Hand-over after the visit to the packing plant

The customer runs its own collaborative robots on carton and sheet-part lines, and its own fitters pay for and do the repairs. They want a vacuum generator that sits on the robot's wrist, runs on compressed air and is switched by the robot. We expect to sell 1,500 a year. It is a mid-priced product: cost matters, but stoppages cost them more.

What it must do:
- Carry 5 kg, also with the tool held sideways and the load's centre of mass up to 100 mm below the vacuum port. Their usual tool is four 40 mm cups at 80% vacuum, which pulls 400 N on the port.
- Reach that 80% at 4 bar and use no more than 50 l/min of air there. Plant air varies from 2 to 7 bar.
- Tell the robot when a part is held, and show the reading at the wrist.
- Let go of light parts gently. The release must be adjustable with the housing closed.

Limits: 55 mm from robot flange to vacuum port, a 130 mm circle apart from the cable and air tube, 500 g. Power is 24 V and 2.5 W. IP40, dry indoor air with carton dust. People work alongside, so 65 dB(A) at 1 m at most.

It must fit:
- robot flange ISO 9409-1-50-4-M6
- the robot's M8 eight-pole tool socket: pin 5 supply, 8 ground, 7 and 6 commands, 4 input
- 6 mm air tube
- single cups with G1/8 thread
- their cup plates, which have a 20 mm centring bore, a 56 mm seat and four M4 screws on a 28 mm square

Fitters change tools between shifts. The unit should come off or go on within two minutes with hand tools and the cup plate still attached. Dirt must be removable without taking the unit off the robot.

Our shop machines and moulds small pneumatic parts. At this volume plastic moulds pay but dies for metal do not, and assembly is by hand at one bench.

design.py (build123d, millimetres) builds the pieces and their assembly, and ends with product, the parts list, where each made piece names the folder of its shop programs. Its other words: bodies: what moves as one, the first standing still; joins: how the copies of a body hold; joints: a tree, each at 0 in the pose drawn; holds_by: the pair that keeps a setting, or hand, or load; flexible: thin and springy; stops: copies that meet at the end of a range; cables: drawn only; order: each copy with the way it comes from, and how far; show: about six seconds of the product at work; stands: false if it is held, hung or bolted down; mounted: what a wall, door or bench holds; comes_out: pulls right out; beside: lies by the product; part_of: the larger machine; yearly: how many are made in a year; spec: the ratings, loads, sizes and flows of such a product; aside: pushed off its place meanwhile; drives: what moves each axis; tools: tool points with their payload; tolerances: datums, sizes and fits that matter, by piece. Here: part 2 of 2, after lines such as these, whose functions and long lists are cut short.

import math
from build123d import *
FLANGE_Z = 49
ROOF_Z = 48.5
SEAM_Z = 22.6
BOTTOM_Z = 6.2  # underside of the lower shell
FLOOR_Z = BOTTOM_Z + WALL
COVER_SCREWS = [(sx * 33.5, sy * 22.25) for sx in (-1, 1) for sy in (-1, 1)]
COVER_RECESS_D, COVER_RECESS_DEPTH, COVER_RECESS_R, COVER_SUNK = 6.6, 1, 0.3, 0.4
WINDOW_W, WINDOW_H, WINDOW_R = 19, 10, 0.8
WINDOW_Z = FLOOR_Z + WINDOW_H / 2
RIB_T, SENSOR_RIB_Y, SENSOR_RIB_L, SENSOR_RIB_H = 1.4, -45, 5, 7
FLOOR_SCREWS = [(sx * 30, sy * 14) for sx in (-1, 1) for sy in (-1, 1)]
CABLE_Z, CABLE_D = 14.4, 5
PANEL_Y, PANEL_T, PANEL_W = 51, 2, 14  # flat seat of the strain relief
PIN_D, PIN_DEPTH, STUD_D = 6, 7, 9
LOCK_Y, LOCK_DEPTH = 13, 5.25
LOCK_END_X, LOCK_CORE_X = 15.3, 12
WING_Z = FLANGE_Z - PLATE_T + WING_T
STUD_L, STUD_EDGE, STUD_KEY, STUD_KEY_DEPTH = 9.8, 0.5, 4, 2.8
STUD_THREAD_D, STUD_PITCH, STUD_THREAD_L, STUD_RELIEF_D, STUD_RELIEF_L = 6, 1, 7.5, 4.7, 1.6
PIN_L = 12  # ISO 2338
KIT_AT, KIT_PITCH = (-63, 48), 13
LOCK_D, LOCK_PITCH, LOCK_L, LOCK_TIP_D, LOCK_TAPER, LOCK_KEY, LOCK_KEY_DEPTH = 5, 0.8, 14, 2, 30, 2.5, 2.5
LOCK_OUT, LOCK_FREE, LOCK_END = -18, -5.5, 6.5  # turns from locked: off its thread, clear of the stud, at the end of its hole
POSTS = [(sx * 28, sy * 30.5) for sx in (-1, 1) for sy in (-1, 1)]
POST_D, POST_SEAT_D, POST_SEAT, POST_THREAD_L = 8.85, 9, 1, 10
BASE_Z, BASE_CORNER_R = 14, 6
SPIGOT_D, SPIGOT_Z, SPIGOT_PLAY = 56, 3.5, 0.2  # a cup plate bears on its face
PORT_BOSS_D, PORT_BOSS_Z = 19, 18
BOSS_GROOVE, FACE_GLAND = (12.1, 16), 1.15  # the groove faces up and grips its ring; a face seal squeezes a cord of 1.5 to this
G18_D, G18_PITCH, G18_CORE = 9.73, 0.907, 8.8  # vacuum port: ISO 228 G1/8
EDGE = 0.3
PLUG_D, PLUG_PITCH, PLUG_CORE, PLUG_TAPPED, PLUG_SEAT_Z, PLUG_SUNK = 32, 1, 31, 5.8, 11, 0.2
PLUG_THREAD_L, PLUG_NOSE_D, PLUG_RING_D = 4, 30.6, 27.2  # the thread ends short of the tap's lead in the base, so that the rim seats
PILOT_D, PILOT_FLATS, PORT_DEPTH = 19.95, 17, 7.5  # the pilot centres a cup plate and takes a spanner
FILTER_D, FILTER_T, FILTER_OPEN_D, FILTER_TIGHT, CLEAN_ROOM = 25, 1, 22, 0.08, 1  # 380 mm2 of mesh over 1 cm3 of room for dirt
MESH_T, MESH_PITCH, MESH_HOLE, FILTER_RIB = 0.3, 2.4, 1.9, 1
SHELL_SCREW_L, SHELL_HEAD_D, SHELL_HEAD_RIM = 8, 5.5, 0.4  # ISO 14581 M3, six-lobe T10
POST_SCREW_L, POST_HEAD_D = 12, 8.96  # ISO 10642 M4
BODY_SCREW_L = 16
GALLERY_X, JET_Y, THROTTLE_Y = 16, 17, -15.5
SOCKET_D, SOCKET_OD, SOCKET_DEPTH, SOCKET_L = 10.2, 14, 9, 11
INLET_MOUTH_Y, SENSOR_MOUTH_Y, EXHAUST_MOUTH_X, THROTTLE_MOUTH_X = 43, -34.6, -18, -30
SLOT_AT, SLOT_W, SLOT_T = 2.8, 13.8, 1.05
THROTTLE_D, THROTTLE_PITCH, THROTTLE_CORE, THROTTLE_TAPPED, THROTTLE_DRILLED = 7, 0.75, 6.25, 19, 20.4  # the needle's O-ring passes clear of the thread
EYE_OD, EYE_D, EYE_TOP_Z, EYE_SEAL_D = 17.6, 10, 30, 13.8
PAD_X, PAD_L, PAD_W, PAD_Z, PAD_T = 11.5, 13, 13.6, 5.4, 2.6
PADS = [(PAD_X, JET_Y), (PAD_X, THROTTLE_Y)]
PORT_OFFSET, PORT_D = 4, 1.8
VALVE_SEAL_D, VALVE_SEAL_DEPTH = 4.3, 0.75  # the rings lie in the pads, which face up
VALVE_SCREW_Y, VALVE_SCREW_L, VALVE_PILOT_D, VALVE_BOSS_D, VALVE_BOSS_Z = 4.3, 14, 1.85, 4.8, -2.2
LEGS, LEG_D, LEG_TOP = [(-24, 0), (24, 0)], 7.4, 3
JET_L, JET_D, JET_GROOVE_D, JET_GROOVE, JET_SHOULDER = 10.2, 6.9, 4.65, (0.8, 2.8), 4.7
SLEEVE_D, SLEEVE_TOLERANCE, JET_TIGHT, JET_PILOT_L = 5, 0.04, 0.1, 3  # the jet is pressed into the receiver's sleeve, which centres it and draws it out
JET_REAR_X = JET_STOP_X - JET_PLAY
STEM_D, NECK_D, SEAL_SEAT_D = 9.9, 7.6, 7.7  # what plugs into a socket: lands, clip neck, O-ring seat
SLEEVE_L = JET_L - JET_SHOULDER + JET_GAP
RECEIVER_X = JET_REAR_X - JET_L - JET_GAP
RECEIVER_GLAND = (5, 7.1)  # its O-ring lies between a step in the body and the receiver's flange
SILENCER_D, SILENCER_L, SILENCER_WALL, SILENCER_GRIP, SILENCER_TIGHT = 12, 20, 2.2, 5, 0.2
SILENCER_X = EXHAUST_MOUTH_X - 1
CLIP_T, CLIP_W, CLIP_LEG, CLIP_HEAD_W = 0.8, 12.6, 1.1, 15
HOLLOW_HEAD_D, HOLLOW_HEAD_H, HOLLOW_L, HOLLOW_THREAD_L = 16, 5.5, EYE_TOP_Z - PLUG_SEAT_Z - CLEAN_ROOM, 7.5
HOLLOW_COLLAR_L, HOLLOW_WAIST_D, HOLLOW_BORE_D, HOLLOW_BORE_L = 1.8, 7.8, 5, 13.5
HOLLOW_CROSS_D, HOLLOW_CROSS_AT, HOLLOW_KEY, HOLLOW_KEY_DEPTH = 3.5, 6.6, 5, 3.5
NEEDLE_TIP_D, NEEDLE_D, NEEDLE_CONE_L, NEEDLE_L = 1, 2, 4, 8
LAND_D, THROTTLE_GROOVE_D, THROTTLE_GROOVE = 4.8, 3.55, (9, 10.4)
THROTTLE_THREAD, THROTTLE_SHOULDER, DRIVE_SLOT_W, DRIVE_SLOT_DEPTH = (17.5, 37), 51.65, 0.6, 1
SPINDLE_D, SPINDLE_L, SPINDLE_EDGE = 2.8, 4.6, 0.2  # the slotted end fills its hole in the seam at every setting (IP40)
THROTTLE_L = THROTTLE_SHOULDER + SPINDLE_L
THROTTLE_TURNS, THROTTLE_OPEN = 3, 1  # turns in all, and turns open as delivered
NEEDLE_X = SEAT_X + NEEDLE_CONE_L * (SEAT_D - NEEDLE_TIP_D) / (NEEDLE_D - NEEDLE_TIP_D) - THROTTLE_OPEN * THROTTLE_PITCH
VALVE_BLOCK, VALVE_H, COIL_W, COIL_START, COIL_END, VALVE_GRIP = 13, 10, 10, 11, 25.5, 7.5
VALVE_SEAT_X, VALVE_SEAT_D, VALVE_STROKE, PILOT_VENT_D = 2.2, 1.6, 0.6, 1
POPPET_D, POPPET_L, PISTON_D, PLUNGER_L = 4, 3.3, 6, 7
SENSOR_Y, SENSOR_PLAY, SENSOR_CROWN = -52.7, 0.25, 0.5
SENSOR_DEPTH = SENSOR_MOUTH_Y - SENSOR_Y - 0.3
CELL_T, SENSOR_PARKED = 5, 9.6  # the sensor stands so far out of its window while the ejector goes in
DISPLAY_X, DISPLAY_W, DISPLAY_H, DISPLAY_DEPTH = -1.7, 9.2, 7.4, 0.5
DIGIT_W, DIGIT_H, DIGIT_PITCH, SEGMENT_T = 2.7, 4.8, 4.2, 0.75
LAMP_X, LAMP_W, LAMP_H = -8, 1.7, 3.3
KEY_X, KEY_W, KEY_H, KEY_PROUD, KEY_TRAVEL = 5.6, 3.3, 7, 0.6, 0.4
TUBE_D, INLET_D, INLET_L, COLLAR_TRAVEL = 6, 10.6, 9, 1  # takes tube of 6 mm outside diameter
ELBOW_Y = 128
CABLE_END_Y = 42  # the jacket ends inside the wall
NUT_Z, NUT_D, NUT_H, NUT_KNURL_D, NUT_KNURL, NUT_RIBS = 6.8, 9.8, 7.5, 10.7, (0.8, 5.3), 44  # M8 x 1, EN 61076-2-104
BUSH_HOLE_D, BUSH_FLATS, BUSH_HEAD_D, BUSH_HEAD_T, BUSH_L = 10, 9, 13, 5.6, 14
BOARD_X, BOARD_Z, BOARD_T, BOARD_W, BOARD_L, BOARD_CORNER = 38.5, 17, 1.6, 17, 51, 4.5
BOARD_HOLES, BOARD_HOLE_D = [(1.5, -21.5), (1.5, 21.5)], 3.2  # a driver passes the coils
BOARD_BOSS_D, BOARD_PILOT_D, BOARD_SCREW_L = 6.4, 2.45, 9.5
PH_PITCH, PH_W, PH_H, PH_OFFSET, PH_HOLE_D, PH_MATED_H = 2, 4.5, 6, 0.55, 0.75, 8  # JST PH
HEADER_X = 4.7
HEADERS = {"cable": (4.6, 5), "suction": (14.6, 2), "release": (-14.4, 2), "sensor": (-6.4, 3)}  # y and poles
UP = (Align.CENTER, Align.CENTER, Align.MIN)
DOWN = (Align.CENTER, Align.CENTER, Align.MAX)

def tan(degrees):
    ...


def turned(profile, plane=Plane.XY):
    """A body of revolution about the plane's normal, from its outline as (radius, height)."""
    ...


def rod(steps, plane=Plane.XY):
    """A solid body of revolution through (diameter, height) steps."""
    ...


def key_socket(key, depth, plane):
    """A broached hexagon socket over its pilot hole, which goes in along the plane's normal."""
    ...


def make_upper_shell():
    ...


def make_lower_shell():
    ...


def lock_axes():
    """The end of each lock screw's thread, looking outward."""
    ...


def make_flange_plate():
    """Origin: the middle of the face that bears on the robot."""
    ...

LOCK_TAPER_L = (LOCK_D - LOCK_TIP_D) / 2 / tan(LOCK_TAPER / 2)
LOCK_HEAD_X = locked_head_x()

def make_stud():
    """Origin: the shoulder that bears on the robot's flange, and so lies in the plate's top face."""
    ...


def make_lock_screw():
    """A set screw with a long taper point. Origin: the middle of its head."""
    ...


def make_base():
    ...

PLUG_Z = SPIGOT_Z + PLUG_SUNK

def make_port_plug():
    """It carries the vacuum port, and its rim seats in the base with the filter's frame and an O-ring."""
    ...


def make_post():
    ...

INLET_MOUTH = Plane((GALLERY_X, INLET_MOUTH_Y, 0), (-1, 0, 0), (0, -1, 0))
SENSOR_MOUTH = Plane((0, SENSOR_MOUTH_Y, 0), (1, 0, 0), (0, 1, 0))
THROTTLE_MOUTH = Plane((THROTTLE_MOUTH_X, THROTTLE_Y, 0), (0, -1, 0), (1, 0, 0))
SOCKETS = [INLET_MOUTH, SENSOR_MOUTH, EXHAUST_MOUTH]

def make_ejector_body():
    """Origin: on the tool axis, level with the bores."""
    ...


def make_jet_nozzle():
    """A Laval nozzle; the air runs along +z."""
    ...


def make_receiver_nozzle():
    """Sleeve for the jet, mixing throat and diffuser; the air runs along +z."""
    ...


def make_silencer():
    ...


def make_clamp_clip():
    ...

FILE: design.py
def make_hollow_screw():
    """Origin: under the head."""
    with BuildPart() as screw:
        waist = (-HOLLOW_COLLAR_L, HOLLOW_THREAD_L - HOLLOW_L)
        add(rod([(G18_D - 1.2, -HOLLOW_L), (G18_D, 0.6 - HOLLOW_L), (G18_D, waist[1]), (HOLLOW_WAIST_D, waist[1]), (HOLLOW_WAIST_D, waist[0]), (G18_D, waist[0]),
                 (G18_D, 0), (HOLLOW_HEAD_D, 0), (HOLLOW_HEAD_D, HOLLOW_HEAD_H - 0.5), (HOLLOW_HEAD_D - 1, HOLLOW_HEAD_H)]))
        end = HOLLOW_BORE_L - HOLLOW_L
        add(rod([(HOLLOW_BORE_D, -HOLLOW_L), (HOLLOW_BORE_D, end), (0, end + HOLLOW_BORE_D / 2 / tan(70))]), mode=Mode.SUBTRACT)
        with Locations(Plane.YZ.shift_origin((0, 0, -HOLLOW_CROSS_AT))):
            Cylinder(HOLLOW_CROSS_D / 2, HOLLOW_HEAD_D, mode=Mode.SUBTRACT)
        add(key_socket(HOLLOW_KEY, HOLLOW_KEY_DEPTH, Plane((0, 0, HOLLOW_HEAD_H), (1, 0, 0), (0, 0, -1))), mode=Mode.SUBTRACT)
    return screw.part


THROTTLE_OUTSIDE = [(NEEDLE_TIP_D, 0), (NEEDLE_D, NEEDLE_CONE_L), (NEEDLE_D, NEEDLE_L), (LAND_D - 0.4, NEEDLE_L), (LAND_D, NEEDLE_L + 0.2), (LAND_D, THROTTLE_THREAD[0]),
                    (THROTTLE_D, THROTTLE_THREAD[0] + 0.7), (THROTTLE_D, THROTTLE_SHOULDER - EDGE), (THROTTLE_D - 2 * EDGE, THROTTLE_SHOULDER),
                    (SPINDLE_D, THROTTLE_SHOULDER), (SPINDLE_D, THROTTLE_L - SPINDLE_EDGE), (SPINDLE_D - 2 * SPINDLE_EDGE, THROTTLE_L)]


def make_throttle_screw():
    """Origin: the needle's tip."""
    with BuildPart() as screw:
        add(rod(THROTTLE_OUTSIDE))
        add(turned([(THROTTLE_GROOVE_D / 2, THROTTLE_GROOVE[0]), (LAND_D, THROTTLE_GROOVE[0]), (LAND_D, THROTTLE_GROOVE[1]), (THROTTLE_GROOVE_D / 2, THROTTLE_GROOVE[1])]), mode=Mode.SUBTRACT)
        with Locations((0, 0, THROTTLE_L)):
            Box(2 * THROTTLE_D, DRIVE_SLOT_W, DRIVE_SLOT_DEPTH, align=DOWN, mode=Mode.SUBTRACT)
    return screw.part


# ---------------------------------------------------------------- bought units

def make_valve():
    """Main stage with its pilot behind it. Origin: the middle of its mounting face. Supply comes up at +x and leaves at -x."""
    bore = Plane((0, 0, VALVE_H / 2), z_dir=(1, 0, 0))
    with BuildPart() as valve:
        Box(VALVE_BLOCK, VALVE_BLOCK, VALVE_H, align=UP)
        Box(COIL_START, COIL_W, VALVE_H, align=(Align.MIN, Align.CENTER, Align.MIN))
        with Locations((0, 0, VALVE_H / 2)):
            Box(COIL_END, COIL_W - 0.2, VALVE_H - 0.2, align=(Align.MIN, Align.CENTER, Align.CENTER))
        fillet(valve.edges().filter_by(Axis.Z).filter_by(lambda e: abs(e.center().X - COIL_START) > 0.1), 0.6)
        cap = VALVE_SEAT_X + PLUNGER_L + VALVE_STROKE
        add(turned([(0, -PORT_OFFSET - 0.9), (VALVE_SEAT_D / 2, -PORT_OFFSET - 0.9), (VALVE_SEAT_D / 2, VALVE_SEAT_X), (1.2, VALVE_SEAT_X), (1.6, 1.4),
                    (PISTON_D / 2 + 0.04, 1.4), (PISTON_D / 2 + 0.04, cap), (0, cap)], bore), mode=Mode.SUBTRACT)
        with GridLocations(2 * PORT_OFFSET, 0, 2, 1):
            Cylinder(PORT_D / 2, VALVE_H / 2, align=UP, mode=Mode.SUBTRACT)
        with Locations((COIL_START + PILOT_VENT_D, 0, VALVE_H)):
            Hole(PILOT_VENT_D / 2, VALVE_H / 2)
        with Locations((0, 0, VALVE_H)), GridLocations(0, 2 * VALVE_SCREW_Y, 1, 2):
            CounterBoreHole(1.2, 2.3, VALVE_H - VALVE_GRIP)
    return valve.part


def make_valve_plunger():
    """The main stage's poppet and the piston that lifts it."""
    with BuildPart() as plunger:
        add(rod([(POPPET_D, 0), (POPPET_D, POPPET_L), (PISTON_D, POPPET_L), (PISTON_D, PLUNGER_L)]))
        chamfer(plunger.edges().filter_by(GeomType.CIRCLE), 0.2)
    return plunger.part


def make_filter_mesh():
    """A disc of mesh in a frame with two ribs."""
    count = 2 * int(FILTER_OPEN_D / MESH_PITCH / 2)
    holes = [p for p in GridLocations(MESH_PITCH, MESH_PITCH, count, count).local_locations if p.position.length + MESH_HOLE * 0.75 < FILTER_OPEN_D / 2]
    with BuildPart() as mesh:
        with BuildSketch(Plane.XY.offset((FILTER_T - MESH_T) / 2)):
            Circle(FILTER_D / 2)
            with Locations(*holes):
                Rectangle(MESH_HOLE, MESH_HOLE, mode=Mode.SUBTRACT)
        extrude(amount=MESH_T)
        with BuildSketch():
            Circle(FILTER_D / 2)
            Circle(FILTER_OPEN_D / 2, mode=Mode.SUBTRACT)
            with PolarLocations(0, 2, angular_range=180):
                Rectangle(FILTER_OPEN_D + FILTER_RIB, FILTER_RIB)
        extrude(amount=FILTER_T)
    return mesh.part


def socket_stem(plane):
    """What a bought unit plugs into a socket: neck for the clip, groove for the O-ring."""
    neck, groove = (SLOT_AT - CLIP_T / 2 - 0.05, SLOT_AT + CLIP_T / 2 + 0.05), (5, 7)
    return rod([(STEM_D, -0.5), (STEM_D, neck[0]), (NECK_D, neck[0]), (NECK_D, neck[1]), (STEM_D, neck[1]), (STEM_D, groove[0]), (SEAL_SEAT_D, groove[0]),
                (SEAL_SEAT_D, groove[1]), (STEM_D, groove[1]), (STEM_D, SOCKET_DEPTH - 0.6), (STEM_D - 0.8, SOCKET_DEPTH - 0.2)], plane)


def make_inlet_cartridge():
    """Origin: the socket's mouth; the tube comes from -z."""
    with BuildPart() as cartridge:
        add(socket_stem(Plane.XY))
        add(rod([(INLET_D - 0.6, -INLET_L), (INLET_D, 0.3 - INLET_L), (INLET_D, -0.1)]))
        add(rod([(7.7, -INLET_L), (7.7, -2), (TUBE_D + 0.1, -2), (TUBE_D + 0.1, 7), (4, 7.4), (4, SOCKET_DEPTH)]), mode=Mode.SUBTRACT)
    return cartridge.part


def make_inlet_collar():
    with BuildPart() as collar:
        face = -INLET_L - COLLAR_TRAVEL
        add(rod([(INLET_D - 1.2, face - 1.4), (INLET_D - 0.4, face - 1), (INLET_D - 0.4, face), (7.6, face), (7.6, -2.2 - COLLAR_TRAVEL)]))
        Hole(TUBE_D / 2 + 0.1)
    return collar.part


def crowned(width, height, x=0.0, proud=0.0, depth=2.0, corner=0.3, z=0.0):
    """A part of the sensor's front, which is crowned from top to bottom."""
    half = WINDOW_H / 2
    radius = (half**2 + SENSOR_CROWN**2) / (2 * SENSOR_CROWN)
    with BuildPart() as front:
        with BuildSketch(Plane.XZ.offset(-depth)):
            with Locations((x, z)):
                RectangleRounded(width, height, corner)
        extrude(amount=depth + 2)
        with Locations(Plane.YZ.shift_origin((0, radius - proud, 0))):
            Cylinder(radius, 2 * WINDOW_W, mode=Mode.INTERSECT)
    return front.part


def make_sensor_lights():
    """The light guide of the two digits and the two status windows."""
    with BuildPart() as lights:
        with BuildSketch(Plane.XZ.offset(-1.6)):
            with Locations((DISPLAY_X, 0)), GridLocations(DIGIT_PITCH, 0, 2, 1):
                for length, turn, grid in ((DIGIT_W, 0, (0, DIGIT_H / 2, 1, 3)), (DIGIT_H / 2, 90, (DIGIT_W, DIGIT_H / 2, 2, 2))):
                    tip, side = length / 2 - 0.12, SEGMENT_T / 2
                    with GridLocations(*grid):
                        Polygon((-tip, 0), (side - tip, -side), (tip - side, -side), (tip, 0), (tip - side, side), (side - tip, side), rotation=turn, align=None)
        extrude(amount=1.6 - DISPLAY_DEPTH + 0.05)
        for side in (1, -1):
            add(crowned(LAMP_W, LAMP_H, LAMP_X, 0.05, 1.6, 0.15, side * (LAMP_H / 2 + 0.2)))
        with Locations((LAMP_X - LAMP_W / 2, 1.6, 0)):
            Box(DISPLAY_X + DISPLAY_W / 2 - LAMP_X + LAMP_W / 2, 0.8, DISPLAY_H, align=(Align.MIN, Align.MIN, Align.CENTER))
    return lights.part


def make_sensor():
    """Origin: the middle of its front."""
    rise = SEAM_Z - WINDOW_Z
    with BuildPart() as sensor:
        add(crowned(WINDOW_W - 2 * SENSOR_PLAY, WINDOW_H - 2 * SENSOR_PLAY, depth=SENSOR_DEPTH, corner=WINDOW_R))
        with BuildSketch(Plane.XZ.offset(-SENSOR_DEPTH)):  # housing of the measuring cell
            with Locations((0, rise / 2 + 1)):
                SlotOverall(rise + 10, 12, rotation=90)
        extrude(amount=CELL_T)
        port = Plane((0, SENSOR_MOUTH_Y - SENSOR_Y, rise), z_dir=(0, 1, 0))
        add(socket_stem(port))
        add(rod([(2, -2), (2, SOCKET_DEPTH)], port), mode=Mode.SUBTRACT)
        with BuildSketch(Plane.XZ.offset(-DISPLAY_DEPTH)):
            with Locations((DISPLAY_X, 0)):
                RectangleRounded(DISPLAY_W, DISPLAY_H, 0.3)
        extrude(amount=1, mode=Mode.SUBTRACT)
        with BuildSketch(Plane.XZ.offset(-2.5 - KEY_TRAVEL)):
            with Locations((KEY_X, 0)):
                RectangleRounded(KEY_W + 0.16, KEY_H + 0.16, 0.5)
        extrude(amount=4, mode=Mode.SUBTRACT)
        add(make_sensor_lights(), mode=Mode.SUBTRACT)
    return sensor.part


def make_sensor_key():
    with BuildPart() as key:
        add(crowned(KEY_W, KEY_H, proud=KEY_PROUD, depth=2.5, corner=0.45))
        fillet(key.faces().sort_by(Axis.Y)[0].edges(), 0.25)
        with Locations((0, -KEY_PROUD - 1.8, 0)):
            Sphere(2, mode=Mode.SUBTRACT)
    return key.part


def make_cordset():
    """Cable with its moulded-on angled socket. Origin: the elbow; the cable runs along -y."""
    along = Plane((0, 0, 0), (1, 0, 0), (0, -1, 0))
    with BuildPart() as cord:
        add(rod([(8.3, 0), (8.3, 9.4), (9.5, 9.6), (9.5, 20.5), (8.6, 24.5), (CABLE_D, 24.5), (CABLE_D, ELBOW_Y - CABLE_END_Y)], along))
        fillet(cord.edges().filter_by(GeomType.CIRCLE).filter_by(lambda e: abs(e.radius - 4.3) < 0.01), 0.5)
        with Locations((0, -9.5, 0)):  # grip flats and top rib
            Box(9.1, 9.5, 2.8, align=(Align.CENTER, Align.MIN, Align.CENTER))
            Box(2, 9.5, 4.5, align=(Align.CENTER, Align.MIN, Align.MIN))
        add(rod([(8.2, -4.4), (9.2, -3.9), (9.5, NUT_Z - 1), (8.6, NUT_Z - 0.7), (6.4, NUT_Z - 0.7), (6.4, NUT_Z + 1.5), (7.3, NUT_Z + 1.5), (7.3, NUT_Z + 2.5),
                 (5.9, NUT_Z + 2.5), (5.9, NUT_Z + NUT_H - 0.9), (5.5, NUT_Z + NUT_H - 0.7)]))
        with Locations((0, 0, NUT_Z + NUT_H - 0.7)):
            Hole(0.4, 4)
            with PolarLocations(2, 7, 35):
                Hole(0.4, 4)
    return cord.part


def make_coupling_nut():
    with BuildPart() as nut:
        add(turned([(3.25, 0), (NUT_D / 2 - 0.3, 0), (NUT_D / 2, 0.3), (NUT_D / 2, NUT_H - 0.4), (NUT_D / 2 - 0.4, NUT_H), (4.1, NUT_H), (3.7, NUT_H - 0.4), (3.7, 1.45), (3.25, 1.45)]))
        with BuildSketch(Plane.XY.offset(NUT_KNURL[0])):
            with PolarLocations(NUT_D / 2, NUT_RIBS):
                Polygon((-0.1, -0.32), ((NUT_KNURL_D - NUT_D) / 2, -0.12), ((NUT_KNURL_D - NUT_D) / 2, 0.12), (-0.1, 0.32), align=None)
        extrude(amount=NUT_KNURL[1] - NUT_KNURL[0])
    return nut.part


def make_strain_relief():
    """Origin: the face that seats on the outside of the wall."""
    tail = BUSH_L - BUSH_HEAD_T
    with BuildPart() as bush:
        add(rod([(BUSH_HOLE_D - 1.8, -tail), (BUSH_HOLE_D + 1, -PANEL_T - 0.1), (BUSH_HOLE_D - 0.2, -PANEL_T - 0.1), (BUSH_HOLE_D - 0.2, 0)]))
        Box(2 * BUSH_HOLE_D, BUSH_FLATS - 0.2, 2 * BUSH_L, mode=Mode.INTERSECT)
        with BuildSketch():
            Circle(BUSH_HEAD_D / 2)
            Rectangle(BUSH_HEAD_D, BUSH_FLATS + 2.4, mode=Mode.INTERSECT)
        extrude(amount=BUSH_HEAD_T)
        fillet(bush.faces().sort_by(Axis.Z)[-1].edges(), 0.8)
        Hole(CABLE_D / 2)
        Box(2 * BUSH_HOLE_D, 0.3, tail, align=DOWN, mode=Mode.SUBTRACT)
        Box(BUSH_HEAD_D, 0.3, BUSH_HEAD_T, align=(Align.MAX, Align.CENTER, Align.MIN), mode=Mode.SUBTRACT)
    return bush.part


def poles(count):
    """Where a header's pins stand along y, from pin 1."""
    return [(k - (count - 1) / 2) * PH_PITCH for k in range(count)]


def board_outline():
    x, y = BOARD_W / 2, BOARD_L / 2
    return [(-x, -y), (x - BOARD_CORNER, -y), (x, BOARD_CORNER - y), (x, y - BOARD_CORNER), (x - BOARD_CORNER, y), (-x, y)]


def make_junction_board():
    with BuildPart() as board:
        with BuildSketch():
            Polygon(*board_outline(), align=None)
            with Locations(*BOARD_HOLES):
                Circle(BOARD_HOLE_D / 2, mode=Mode.SUBTRACT)
            with Locations(*[(HEADER_X, y + p) for y, count in HEADERS.values() for p in poles(count)]):
                Circle(PH_HOLE_D / 2, mode=Mode.SUBTRACT)
        extrude(amount=BOARD_T)
    return board.part


def plug_body(count, tight=0.0):
    """The part of a plug that sits in its header, with the key that sets it the right way round."""
    with BuildPart() as body:
        with Locations((PH_OFFSET, 0, 2)):
            Box(PH_W - 1 + tight, count * PH_PITCH + 0.7 + tight, PH_H - 2, align=UP)
            with Locations((-PH_W / 2 + 0.5, 0, 0)):
                Box(1, 1.2, PH_H - 2, align=UP)
    return body.part


def make_header(count):
    with BuildPart() as header:
        with Locations((PH_OFFSET, 0)):
            Box(PH_W, count * PH_PITCH + 1.9, PH_H, align=UP)
        add(plug_body(count), mode=Mode.SUBTRACT)
        with Locations(*[(0, y, -3.4) for y in poles(count)]):
            Box(0.5, 0.5, 8.6, align=UP)
    return header.part


def make_plug(count):
    with BuildPart() as plug:
        add(plug_body(count, 0.04))
        with Locations((PH_OFFSET, 0, PH_H)):
            Box(PH_W, count * PH_PITCH + 1.8, PH_MATED_H - PH_H, align=UP)
        with Locations(*[(0, y, 2) for y in poles(count)]):
            Box(0.5, 0.5, 3.5, align=UP, mode=Mode.SUBTRACT)
    return plug.part


# ---------------------------------------------------------------- standard parts

def make_o_ring(bore, cord):
    with BuildPart() as ring:
        Torus((bore + cord) / 2, cord / 2)
    return ring.part


def keyed(steps, key, depth, top):
    """A screw with a hexagon socket."""
    with BuildPart() as screw:
        add(rod(steps))
        with BuildSketch(Plane.XY.offset(top)):
            RegularPolygon(key / 2, 6, major_radius=False)
        extrude(amount=-depth, mode=Mode.SUBTRACT)
    return screw.part


def make_shell_screw():
    with BuildPart() as screw:
        add(rod([(2.3, -SHELL_SCREW_L), (3, 0.35 - SHELL_SCREW_L), (3, -SHELL_HEAD_RIM - (SHELL_HEAD_D - 3) / 2), (SHELL_HEAD_D, -SHELL_HEAD_RIM), (SHELL_HEAD_D, -0.15), (SHELL_HEAD_D - 0.3, 0)]))
        with BuildSketch():
            Circle(1.4)
            with PolarLocations(1.55, 6, 15):
                Circle(0.53, mode=Mode.SUBTRACT)
        extrude(amount=-1, mode=Mode.SUBTRACT)
    return screw.part


def make_post_screw():
    return keyed([(3.2, -POST_SCREW_L), (4, 0.4 - POST_SCREW_L), (4, 2 - POST_HEAD_D / 2), (POST_HEAD_D, 0)], 2.5, 1.7, 0)


def make_body_screw():
    return keyed([(2.3, -BODY_SCREW_L), (3, 0.35 - BODY_SCREW_L), (3, 0), (5.5, 0), (5.5, 2.7), (5, 3)], 2.5, 1.6, 3)


def make_locating_pin():
    with BuildPart() as pin:
        Cylinder(PIN_D / 2, PIN_L, align=UP)
        chamfer(pin.edges().filter_by(GeomType.CIRCLE), PIN_D / 10)
    return pin.part


def make_tapping_screw(d, length):
    head, height = 1.9 * d, 0.83 * d
    with BuildPart() as screw:
        add(rod([(0.2 * d, -length), (d, 0.8 * d - length), (d, 0), (head, 0), (head, 0.55 * height), (0.66 * head, height)]))
        with Locations((0, 0, height)), PolarLocations(0, 2, angular_range=180):
            Box(d, 0.25 * d, 0.55 * height, align=DOWN, mode=Mode.SUBTRACT)
    return screw.part


# ---------------------------------------------------------------- assembly

def at(plane, depth=0.0):
    """A place on the axis of one of the ejector's bores."""
    return Pos(0, 0, SEAM_Z) * Location(plane.offset(depth))


def downstream(x):
    return Location(Plane((x, JET_Y, SEAM_Z), (0, 0, 1), (-1, 0, 0)))


def clip_place(mouth):
    normal = mouth.z_dir
    return Location(Plane(mouth.origin + normal * (SLOT_AT - CLIP_T / 2) + Vector(0, 0, SEAM_Z), Vector(0, 0, 1).cross(normal), normal))


def header_place(name):
    return Pos(BOARD_X + HEADER_X, HEADERS[name][0], BOARD_Z + BOARD_T)


VALVE_Z = SEAM_Z + PAD_Z
THROTTLE_PLACE = Location(Plane((NEEDLE_X, THROTTLE_Y, SEAM_Z), (0, 0, 1), (-1, 0, 0)))
SENSOR_PLACE = Pos(0, SENSOR_Y, WINDOW_Z)

if __name__ == "__main__":
    post, post_screw, shell_screw, body_screw, lock_screw = make_post(), make_post_screw(), make_shell_screw(), make_body_screw(), make_lock_screw()
    valve, plunger, clip, stud = make_valve(), make_valve_plunger(), make_clamp_clip(), make_stud()
    valve_screw, board_screw = make_tapping_screw(2.2, VALVE_SCREW_L), make_tapping_screw(2.9, BOARD_SCREW_L)
    socket_ring, valve_ring = make_o_ring(7.5, 1.5), make_o_ring(2, 1)
    valve_header, valve_plug = make_header(2), make_plug(2)
    assembly = Compound(children=[
        Location() * make_base(),  # Base-1
        Location() * make_lower_shell(),  # Lower shell-1
        Location() * make_upper_shell(),  # Upper shell-1
        Pos(0, 0, FLANGE_Z) * make_flange_plate(),  # Flange plate-1
        *[Pos(x, y, BASE_Z - POST_SEAT) * post for x, y in POSTS],  # Post
        *[Pos(x, y, FLOOR_Z) * Rot(X=180) * post_screw for x, y in POSTS],  # Post screw
        *[Pos(x, y, WING_Z) * post_screw for x, y in POSTS],  # Post screw
        *[Pos(x, y, BOTTOM_Z) * Rot(X=180) * shell_screw for x, y in FLOOR_SCREWS],  # Shell screw
        *[Pos(x, y, ROOF_Z - COVER_SUNK) * shell_screw for x, y in COVER_SCREWS],  # Shell screw
        *[Pos(0, 0, FLANGE_Z) * Location(p.offset(LOCK_HEAD_X - LOCK_END_X)) * lock_screw for p in lock_axes()],  # Lock screw
        *[Pos(*KIT_AT, STUD_L) * Pos(0, s * KIT_PITCH) * stud for s in (1, -1)],  # Stud
        Pos(*KIT_AT) * make_locating_pin(),  # Locating pin-1
        Location() * make_port_plug(),  # Port plug-1
        Pos(0, 0, PLUG_SEAT_Z - FACE_GLAND / 2) * make_o_ring(27, 1.5),  # Plug ring-1
        Pos(0, 0, PLUG_SEAT_Z - FILTER_T) * make_filter_mesh(),  # Filter mesh-1
        Pos(0, 0, SEAM_Z) * make_ejector_body(),  # Ejector body-1
        *[Pos(x, y, SEAM_Z + LEG_TOP) * body_screw for x, y in LEGS],  # Body screw
        Pos(0, 0, EYE_TOP_Z) * make_hollow_screw(),  # Hollow screw-1
        Pos(0, 0, PORT_BOSS_Z - FACE_GLAND / 2) * make_o_ring(12, 1.5),  # Eye ring-1
        Pos(0, 0, EYE_TOP_Z - FACE_GLAND / 2) * make_o_ring(9.5, 1.5),  # Head ring-1
        downstream(JET_REAR_X) * make_jet_nozzle(),  # Jet nozzle-1
        downstream(JET_REAR_X - sum(JET_GROOVE) / 2) * make_o_ring(4.5, 1.5),  # Jet ring-1
        downstream(RECEIVER_X) * make_receiver_nozzle(),  # Receiver nozzle-1
        downstream(SILENCER_X) * make_silencer(),  # Silencer-1
        *[at(INLET_MOUTH, 6) * socket_ring, at(SENSOR_MOUTH, 6) * socket_ring, downstream(RECEIVER_X - sum(RECEIVER_GLAND) / 2) * socket_ring],  # Socket ring
        *[clip_place(mouth) * clip for mouth in SOCKETS],  # Clamp clip
        THROTTLE_PLACE * make_throttle_screw(),  # Throttle screw-1
        THROTTLE_PLACE * Pos(0, 0, sum(THROTTLE_GROOVE) / 2) * make_o_ring(3.5, 1),  # Throttle ring-1
        Pos(*PADS[0], VALVE_Z) * valve,  # Suction valve-1
        Pos(*PADS[1], VALVE_Z) * valve,  # Release valve-1
        Pos(*PADS[0], VALVE_Z) * Pos(VALVE_SEAT_X, 0, VALVE_H / 2) * Rot(Y=90) * plunger,  # Suction valve plunger-1
        Pos(*PADS[1], VALVE_Z) * Pos(VALVE_SEAT_X, 0, VALVE_H / 2) * Rot(Y=90) * plunger,  # Release valve plunger-1
        *[Pos(x + s * PORT_OFFSET, y, VALVE_Z - VALVE_SEAL_DEPTH / 2) * valve_ring for x, y in PADS for s in (1, -1)],  # Valve ring
        *[Pos(x, y + s * VALVE_SCREW_Y, VALVE_Z + VALVE_GRIP) * valve_screw for x, y in PADS for s in (1, -1)],  # Valve screw
        at(INLET_MOUTH) * make_inlet_cartridge(),  # Inlet cartridge-1
        at(INLET_MOUTH) * make_inlet_collar(),  # Inlet collar-1
        SENSOR_PLACE * make_sensor(),  # Sensor-1
        SENSOR_PLACE * make_sensor_lights(),  # Sensor light guide-1
        SENSOR_PLACE * Pos(KEY_X, 0, 0) * make_sensor_key(),  # Sensor key-1
        Pos(BOARD_X, 0, BOARD_Z) * make_junction_board(),  # Junction board-1
        *[Pos(BOARD_X + x, y, BOARD_Z + BOARD_T) * board_screw for x, y in BOARD_HOLES],  # Board screw
        header_place("cable") * make_header(5),  # Cable header-1
        header_place("cable") * make_plug(5),  # Cable plug-1
        *[header_place(name) * valve_header for name in ("suction", "release")],  # Valve header
        *[header_place(name) * valve_plug for name in ("suction", "release")],  # Valve plug
        header_place("sensor") * make_header(3),  # Sensor header-1
        header_place("sensor") * make_plug(3),  # Sensor plug-1
        Pos(0, ELBOW_Y, CABLE_Z) * make_cordset(),  # Cordset-1
        Pos(0, ELBOW_Y, CABLE_Z + NUT_Z) * make_coupling_nut(),  # Coupling nut-1
        Pos(0, PANEL_Y, CABLE_Z) * Rot(X=-90) * make_strain_relief(),  # Strain relief-1
    ])


def copies(name, first, last=None):
    return [f"{name}-{k}" for k in range(first, (last or first) + 1)]


def thread(male, d, pitch, start, end):
    return {"male": male, "d": d, "pitch": pitch, "from": list(start), "to": list(end)}


def core(colour, header, pin, way):
    """One core of 0.14 mm2, which ends in its pole of a plug."""
    y, count = HEADERS[header]
    plug = [BOARD_X + HEADER_X, y + poles(count)[pin], BOARD_Z + BOARD_T + PH_MATED_H]
    return {"d": 1, "finish": f"{colour} plastic", "through": [["housing", list(p), list(d)] for p, d in [*way, (plug, (0, 0, -1))]]}


def round_the_post(side, k, header, pin):
    """The way of a core along the wall, up past the post and over the valve's leads."""
    y, count = HEADERS[header]
    return [((24, side * 38.5, FLOOR_Z + 1.2 + 1.1 * k), (1, 0, 0)), ((37.5 + 0.8 * k, side * (28 + 0.8 * k), SEAM_Z + 1.4), (0.35, -side * 0.5, 0.8)),
            ((39.6 + 1.1 * k, side * 19, SEAM_Z + 12.4), (0, -side, 0)), ((BOARD_X + HEADER_X, y + poles(count)[pin] + side * 4, SEAM_Z + 9.9 + 0.6 * k), (0, -side, -0.4))]


SUCTION_VALVE = "solenoid valve 2/2, internally piloted poppet, open at rest, 24 V DC 0.8 W, 1.6 mm seat, 2 to 7 bar, with leads"
RELEASE_VALVE = "solenoid valve 2/2, internally piloted poppet, closed at rest, 24 V DC 0.8 W, 1.6 mm seat, 2 to 7 bar, with leads"
SENSOR = "vacuum sensor -1 to 0 bar, 24 V DC, IO-Link, two-digit LED display with key, plug-in stem"
CORDSET = "cordset with angled M8 A socket, 8 poles, 5 x 0.14 mm2, PVC, 30 V 1.5 A"
INLET = "push-in cartridge 10 mm for 6 mm tube, 10 bar"
ALUMINIUM = {"material": "aluminium 6061-T6", "finish": "aluminium"}
HARD_STEEL = {"material": "alloy steel 42CrMo4", "finish": "zinc steel"}
SHELL = {"material": "PA6-GF30", "finish": "#e6e6e6 plastic"}
NBR = {"material": "rubber NBR", "finish": "black rubber"}
NYLON = {"material": "PA6", "finish": "#efe9d8 plastic"}
SENSOR_PARTS = ["Sensor-1", "Sensor light guide-1", "Sensor key-1"]
INLET_AT = [GALLERY_X, INLET_MOUTH_Y + 4, SEAM_Z]
PORT_AT = [0, 0, 3]
EXHAUST_AT = [SILENCER_X - SILENCER_L / 2 - 3, JET_Y, SEAM_Z]

product = {
    "name": "Vacuum generator for a collaborative robot",
    "yearly": 1500,
    "part_of": "collaborative robot",
    "stands": False,
    "mounted": ["Flange plate-1"],
    "beside": ["Stud-1", "Stud-2", "Locating pin-1"],
    "pieces": {
        "Upper shell": {"folder": "upper_shell", **SHELL},
        "Lower shell": {"folder": "lower_shell", **SHELL},
        "Flange plate": {"folder": "flange_plate", **ALUMINIUM},
        "Stud": {"folder": "stud", **HARD_STEEL, "threads": [thread(True, STUD_THREAD_D, STUD_PITCH, (0, 0, STUD_RELIEF_L), (0, 0, STUD_THREAD_L))]},
        "Lock screw": {"folder": "lock_screw", **HARD_STEEL, "threads": [thread(True, LOCK_D, LOCK_PITCH, (0, 0, 0), (0, 0, LOCK_TAPER_L - LOCK_L))]},
        "Base": {"folder": "base", **ALUMINIUM, "threads": [thread(False, G18_D, G18_PITCH, (0, 0, PLUG_SEAT_Z + CLEAN_ROOM), (0, 0, PORT_BOSS_Z)),
                                                            thread(False, PLUG_D, PLUG_PITCH, (0, 0, SPIGOT_Z), (0, 0, SPIGOT_Z + PLUG_TAPPED))]},
        "Port plug": {"folder": "port_plug", **ALUMINIUM, "threads": [thread(False, G18_D, G18_PITCH, (0, 0, 0), (0, 0, PORT_DEPTH)),
                                                                      thread(True, PLUG_D, PLUG_PITCH, (0, 0, PLUG_Z), (0, 0, PLUG_Z + PLUG_THREAD_L))]},
        "Post": {"folder": "post", **ALUMINIUM},
        "Ejector body": {"folder": "ejector_body", "material": "PA6-GF30", "finish": "#55595e plastic",
                         "threads": [thread(False, THROTTLE_D, THROTTLE_PITCH, THROTTLE_MOUTH.origin, THROTTLE_MOUTH.offset(THROTTLE_TAPPED).origin)]},
        "Hollow screw": {"folder": "hollow_screw", **ALUMINIUM, "threads": [thread(True, G18_D, G18_PITCH, (0, 0, HOLLOW_THREAD_L - HOLLOW_L), (0, 0, -HOLLOW_L))]},
        "Jet nozzle": {"folder": "jet_nozzle", **ALUMINIUM},
        "Receiver nozzle": {"folder": "receiver_nozzle", "material": "acetal (POM)", "finish": "#2f6fb0 plastic"},
        "Throttle screw": {"folder": "throttle_screw", "material": "stainless steel 303", "finish": "stainless steel",
                           "threads": [thread(True, THROTTLE_D, THROTTLE_PITCH, (0, 0, THROTTLE_THREAD[0]), (0, 0, THROTTLE_THREAD[1]))]},
        "Clamp clip": {"folder": "clamp_clip", "material": "stainless spring steel 301", "finish": "stainless steel", "flexible": True},
        "Junction board": {"folder": "junction_board", "material": "FR4", "finish": "green plastic"},

        "Filter mesh": {"bought": "framed mesh filter disc 25 x 1, 40 micron", "material": "acetal (POM)", "finish": "#d9d9d0 plastic", "grams": 0.25},
        "Silencer": {"bought": "push-on silencer 12 x 20, porous sintered PE", "material": "HDPE", "finish": "#f2f0e6 plastic", "grams": 0.9},
        "Suction valve": {"bought": SUCTION_VALVE, "material": "PBT-GF30", "finish": "black plastic", "grams": 11},
        "Suction valve plunger": {"bought": SUCTION_VALVE, "material": "stainless steel 430", "finish": "steel", "grams": 1.1},
        "Release valve": {"bought": RELEASE_VALVE, "material": "PBT-GF30", "finish": "black plastic", "grams": 11},
        "Release valve plunger": {"bought": RELEASE_VALVE, "material": "stainless steel 430", "finish": "steel", "grams": 1.1},
        "Inlet cartridge": {"bought": INLET, "material": "brass", "finish": "nickel", "grams": 5},
        "Inlet collar": {"bought": INLET, "material": "acetal (POM)", "finish": "#1e90d8 plastic", "grams": 0.3},
        "Sensor": {"bought": SENSOR, "material": "PA6-GF30", "finish": "#2e2e30 plastic", "grams": 7},
        "Sensor light guide": {"bought": SENSOR, "material": "PC", "finish": "#707070 plastic", "grams": 0.15},
        "Sensor key": {"bought": SENSOR, "material": "acetal (POM)", "finish": "#1e90d8 plastic", "grams": 0.1},
        "Cordset": {"bought": CORDSET, "material": "PVC", "finish": "#262626 plastic", "grams": 14},
        "Coupling nut": {"bought": CORDSET, "material": "brass", "finish": "nickel", "grams": 2.5},
        "Strain relief": {"bought": "strain relief bushing, snap-in cable clip, hole 10 x 9, round cord 5", "material": "pa6", "finish": "black plastic", "grams": 0.95},
        "Cable header": {"bought": "JST PH header B5B-PH-K, 5 poles, 2 A", **NYLON, "grams": 0.3},
        "Cable plug": {"bought": "JST PH plug PHR-5, 5 poles, 2 A", **NYLON, "grams": 0.3},
        "Valve header": {"bought": "JST PH header B2B-PH-K, 2 poles, 2 A", **NYLON, "grams": 0.15},
        "Valve plug": {"bought": "JST PH plug PHR-2, 2 poles, 2 A", **NYLON, "grams": 0.15},
        "Sensor header": {"bought": "JST PH header B3B-PH-K, 3 poles, 2 A", **NYLON, "grams": 0.2},
        "Sensor plug": {"bought": "JST PH plug PHR-3, 3 poles, 2 A", **NYLON, "grams": 0.2},
        "Shell screw": {"bought": "countersunk six-lobe screw ISO 14581 M3x8", "material": "steel", "finish": "zinc steel", "grams": 0.5,
                        "threads": [thread(True, 3, 0.5, (0, 0, -1.7), (0, 0, -SHELL_SCREW_L))]},
        "Locating pin": {"bought": "ISO2338 6x12", "finish": "steel"},
        "Post screw": {"bought": "ISO10642 M4x12", "finish": "zinc steel"},
        "Body screw": {"bought": "ISO4762 M3x16", "finish": "zinc steel"},
        "Valve screw": {"bought": "TAPPING 2.2x14"},
        "Board screw": {"bought": "TAPPING 2.9x9.5"},
        "Plug ring": {"bought": "ORING 27x1.5", **NBR},
        "Eye ring": {"bought": "ORING 12x1.5", **NBR},
        "Head ring": {"bought": "ORING 9.5x1.5", **NBR},
        "Socket ring": {"bought": "ORING 7.5x1.5", **NBR},
        "Jet ring": {"bought": "ORING 4.5x1.5", **NBR},
        "Throttle ring": {"bought": "ORING 3.5x1", **NBR},
        "Valve ring": {"bought": "ORING 2x1", **NBR},
    },
    "bodies": {
        "housing": ["Base-1"],
        "suction plunger": ["Suction valve plunger-1"],
        "release plunger": ["Release valve plunger-1"],
        "needle": ["Throttle screw-1", "Throttle ring-1"],
        "right lock screw": ["Lock screw-1"],
        "left lock screw": ["Lock screw-2"],
        "key": ["Sensor key-1"],
        "collar": ["Inlet collar-1"],
        "nut": ["Coupling nut-1"],
    },
    # O-rings and the port plug's thread (8 N m) go in greased.
    "joins": [
        ["Jet nozzle-1", "Receiver nozzle-1", "press"],
        ["Silencer-1", "Receiver nozzle-1", "press"],
        ["Filter mesh-1", "Port plug-1", "press"],  # it is pushed out through the port
        ["Clamp clip-1", "Inlet cartridge-1", "snap"],
        ["Clamp clip-2", "Sensor-1", "snap"],
        ["Clamp clip-3", "Receiver nozzle-1", "snap"],
        ["Strain relief-1", "Lower shell-1", "snap"],
        ["Strain relief-1", "Cordset-1", "clamp"],
        *[[f"{name} header-{k}", "Junction board-1", "solder"] for name, k in (("Cable", 1), ("Valve", 1), ("Valve", 2), ("Sensor", 1))],
        *[[f"{name} plug-{k}", f"{name} header-{k}", "press"] for name, k in (("Cable", 1), ("Valve", 1), ("Valve", 2), ("Sensor", 1))],  # held by their own detents
    ],
    "joints": [
        *[{"name": f"{name} valve", "type": "slide", "on": "housing", "moves": f"{name} plunger", "at": [x + VALVE_SEAT_X, y, VALVE_Z + VALVE_H / 2], "axis": [1, 0, 0], "range": [0, VALVE_STROKE]}
          for name, (x, y) in zip(("suction", "release"), PADS)],
        {"name": "throttle", "type": "screw", "on": "housing", "moves": "needle", "at": [THROTTLE_MOUTH_X, THROTTLE_Y, SEAM_Z], "axis": [-1, 0, 0], "pitch": THROTTLE_PITCH,
         "range": [-360 * THROTTLE_OPEN, 360 * (THROTTLE_TURNS - THROTTLE_OPEN)], "holds_by": ["Throttle ring-1", "Ejector body-1"]},
        *[{"name": f"{name} lock", "type": "screw", "on": "housing", "moves": f"{name} lock screw", "at": [s * LOCK_HEAD_X, -s * LOCK_Y, FLANGE_Z - LOCK_DEPTH], "axis": [-s, 0, 0],
           "pitch": LOCK_PITCH, "range": [LOCK_OUT * 360, LOCK_END * 360], "comes_out": True} for name, s in (("right", 1), ("left", -1))],
        {"name": "sensor key", "type": "slide", "on": "housing", "moves": "key", "at": [KEY_X, SENSOR_Y, WINDOW_Z], "axis": [0, 1, 0], "range": [0, KEY_TRAVEL]},
        {"name": "tube release", "type": "slide", "on": "housing", "moves": "collar", "at": [GALLERY_X, INLET_MOUTH_Y + INLET_L, SEAM_Z], "axis": [0, -1, 0], "range": [0, COLLAR_TRAVEL]},
        {"name": "coupling nut", "type": "hinge", "on": "housing", "moves": "nut", "at": [0, ELBOW_Y, CABLE_Z + NUT_Z], "axis": [0, 0, 1]},
    ],
    "stops": [
        {"joint": "throttle", "at": -360 * THROTTLE_OPEN, "between": ["Throttle screw-1", "Ejector body-1"]},
        {"joint": "throttle", "at": 360 * (THROTTLE_TURNS - THROTTLE_OPEN), "between": ["Throttle screw-1", "Lower shell-1"]},
        *[{"joint": f"{name} lock", "at": LOCK_END * 360, "between": [f"Lock screw-{k}", "Flange plate-1"]} for name, k in (("right", 1), ("left", 2))],
    ],
    "drives": [{"joint": f"{name.lower()} valve", "by": [f"{name} valve-1", f"{name} valve plunger-1"], "rated": 2.5, "peak": 14, "speed": 100} for name in ("Suction", "Release")],
    "tools": [{"on": "Port plug-1", "at": [0, 0, 0], "payload_kg": 5}],
    # Supply: one rail, 24 V DC and 0.25 A at most, from the robot's tool socket through the cordset to J1 (M8 pins 5 and 8), a resettable fuse and a diode.
    # Suction valve, 33 mA: M8 pin 7 switches Q1, which shuts the valve, and it is drawn so; two leads from J2. Release valve, 33 mA: M8 pin 6 switches Q2; two leads from J3.
    # Sensor, 20 mA: three leads from J4; its PNP output (100 mA at most) returns on M8 pin 4, the robot's tool input 0. The robot's tool outputs are set to source.
    # The stop circuit is the robot's, and leaves the tool outputs as they are in a protective stop. Without power the suction valve stands open and the part stays held. The ejector has no non-return valve: without air the part is let go.
    "cables": [
        *[core(colour, "cable", 4 - k, [((0, CABLE_END_Y, CABLE_Z - 1.8 + 0.9 * k), (0, -1, 0)), ((5.5, 38, FLOOR_Z + 2.2 + 1.05 * k), (1, 0, -0.2)), *round_the_post(1, k, "cable", 4 - k)])
          for k, colour in enumerate(("blue", "grey", "red", "pink", "yellow"))],
        *[core(colour, "sensor", k, [((WINDOW_W / 2 - SENSOR_PLAY, -37.3 - 1.1 * k, FLOOR_Z + SENSOR_RIB_H + 1), (1, 0, 0)), *round_the_post(-1, k, "sensor", k)]) for k, colour in enumerate(("brown", "blue", "black"))],
        *[core(colour, name, k, [((x + COIL_END, y + poles(2)[k], VALVE_Z + VALVE_H / 2 - 0.6), (1, 0, 0))]) for name, (x, y) in zip(("suction", "release"), PADS) for k, colour in enumerate(("red", "black"))],
    ],
    "order": [
        {"put": ["Lower shell-1"]},
        {"group": "frame", "steps": [
            {"put": ["Base-1"]},
            {"put": copies("Post", 1, 4), "from": [0, 0, 1], "travel": 10},
            {"put": copies("Post screw", 1, 4), "from": [0, 0, -1], "travel": 20}]},
        {"put": ["@frame"], "from": [0, 0, 1], "travel": 30},
        {"put": copies("Shell screw", 1, 4), "from": [0, 0, -1], "travel": 15},
        {"group": "board", "steps": [
            {"put": ["Junction board-1"]},
            {"put": ["Cable header-1", "Valve header-1", "Valve header-2", "Sensor header-1"], "from": [0, 0, 1], "travel": 10}]},
        {"put": ["@board"], "from": [0, 0, 1], "travel": 35},
        {"put": copies("Board screw", 1, 2), "from": [0, 0, 1], "travel": 35},
        {"group": "cable", "steps": [
            {"put": ["Cordset-1", "Coupling nut-1"]},
            {"put": ["Strain relief-1"], "from": [0, -1, 0], "travel": 20}]},  # its halves fold shut round the cord
        {"put": ["@cable"], "from": [0, 1, 0], "travel": 20},  # the crimped cores go through first and into their plug afterwards
        {"group": "sensor", "steps": [{"put": SENSOR_PARTS}, {"put": ["Socket ring-2"], "from": [0, 1, 0], "travel": 8}]},
        {"put": ["@sensor"], "path": [[0, 4, 0], [0, 0, 40]]},
        {"put": ["Eye ring-1"], "from": [0, 0, 1], "travel": 30},
        {"group": "cartridge", "steps": [
            {"put": ["Receiver nozzle-1"]},
            {"put": ["Socket ring-3"], "from": [1, 0, 0], "travel": 18},
            {"group": "jet", "steps": [{"put": ["Jet nozzle-1"]}, {"put": ["Jet ring-1"], "from": [1, 0, 0], "travel": 8}]},
            {"put": ["@jet"], "from": [1, 0, 0], "travel": 10}]},
        {"group": "needle", "steps": [{"put": ["Throttle screw-1"]}, {"put": ["Throttle ring-1"], "from": [1, 0, 0], "travel": 15}]},
        {"group": "module", "steps": [
            {"put": ["Ejector body-1"]},
            {"put": ["@cartridge"], "from": [-1, 0, 0], "travel": 30},
            {"put": ["Clamp clip-3"], "from": [0, 0, 1], "travel": 20},
            {"put": ["Silencer-1"], "from": [-1, 0, 0], "travel": 20},
            {"put": ["@needle"], "from": [-1, 0, 0], "travel": 55},
            {"put": copies("Valve ring", 1, 4), "from": [0, 0, 1], "travel": 10},
            *[{"put": [f"{name} valve-1", f"{name} valve plunger-1"], "from": [0, 0, 1], "travel": 15} for name in ("Suction", "Release")],
            {"put": copies("Valve screw", 1, 4), "from": [0, 0, 1], "travel": 20}]},
        {"put": ["@module"], "from": [0, 0, 1], "travel": 40, "aside": {copy: [0, -SENSOR_PARKED, 0] for copy in [*SENSOR_PARTS, "Socket ring-2"]}},
        {"group": "hollow screw", "steps": [{"put": ["Hollow screw-1"]}, {"put": ["Head ring-1"], "from": [0, 0, -1], "travel": 22}]},
        {"put": ["@hollow screw"], "from": [0, 0, 1], "travel": 35},
        {"put": copies("Body screw", 1, 2), "from": [0, 0, 1], "travel": 35},
        {"put": ["Clamp clip-2"], "from": [0, 0, 1], "travel": 25},  # once the sensor is pushed home into its socket
        {"group": "inlet", "steps": [{"put": ["Inlet cartridge-1", "Inlet collar-1"]}, {"put": ["Socket ring-1"], "from": [0, -1, 0], "travel": 8}]},
        {"put": ["@inlet"], "from": [0, 1, 0], "travel": 30},
        {"put": ["Clamp clip-1"], "from": [0, 0, 1], "travel": 25},
        {"put": ["Cable plug-1", "Valve plug-1", "Valve plug-2", "Sensor plug-1"], "from": [0, 0, 1], "travel": 25},
        {"group": "flange", "steps": [
            {"put": ["Flange plate-1"]},
            {"put": ["Lock screw-1"], "from": [1, 0, 0], "travel": 30},
            {"put": ["Lock screw-2"], "from": [-1, 0, 0], "travel": 30}]},
        {"put": ["@flange"], "from": [0, 0, 1], "travel": 15},
        {"put": copies("Post screw", 5, 8), "from": [0, 0, 1], "travel": 25},
        {"put": ["Upper shell-1"], "from": [0, 0, 1], "travel": 35},
        {"put": copies("Shell screw", 5, 8), "from": [0, 0, 1], "travel": 20},
        {"group": "filter", "steps": [
            {"put": ["Port plug-1"]},
            {"put": ["Plug ring-1", "Filter mesh-1"], "from": [0, 0, 1], "travel": 8}]},
        {"put": ["@filter"], "from": [0, 0, -1], "travel": 15},
        {"put": ["Stud-1", "Stud-2", "Locating pin-1"], "from": [0, 0, 1], "travel": 20},
    ],
    "show": [
        {"move": {"right lock": LOCK_FREE * 360, "left lock": LOCK_FREE * 360}, "seconds": 1},
        {"move": {"right lock": 0, "left lock": 0, "coupling nut": 720}, "seconds": 1.2},
        {"light": True, "seconds": 0.3},
        {"move": {"sensor key": KEY_TRAVEL}, "seconds": 0.3},
        {"move": {"sensor key": 0, "throttle": 360}, "seconds": 0.8},
        {"move": {"suction valve": VALVE_STROKE}, "seconds": 1.2},
        {"move": {"suction valve": 0, "release valve": VALVE_STROKE}, "seconds": 0.6},
        {"move": {"release valve": 0}, "seconds": 0.4},
        {"move": {"throttle": 0}, "seconds": 0.4},
    ],
    "tolerances": {"Receiver nozzle": {"features": [{"at": [SLEEVE_D / 2, 0, JET_PILOT_L / 2 - SLEEVE_L], "size": [-SLEEVE_TOLERANCE, SLEEVE_TOLERANCE]}]}},
    "spec": {
        "grams": 415,
        "mates": [["Port plug-1", "G1/8"], ["Flange plate-1", "PCD 50"], ["Stud-1", "M6"]],
        "volts": 24, "watts": 2.5, "ip": 40,
        "loads": [{"on": "Port plug-1", "newtons": 400, "way": [0, 0, -1], "at": [0, 0, 0]}, {"in": "Ejector body-1", "bar": 7}],
        "flows": [
            {"of": "air", "bar": 7, "in": INLET_AT, "out": EXHAUST_AT, "open": {"suction valve": VALVE_STROKE}, "shut": {"suction valve": 0}, "bore": 0.9},
            {"of": "air", "bar": 7, "in": INLET_AT, "out": PORT_AT, "open": {"release valve": VALVE_STROKE, "throttle": 720}, "shut": {"release valve": 0}},
        ],
    },
}
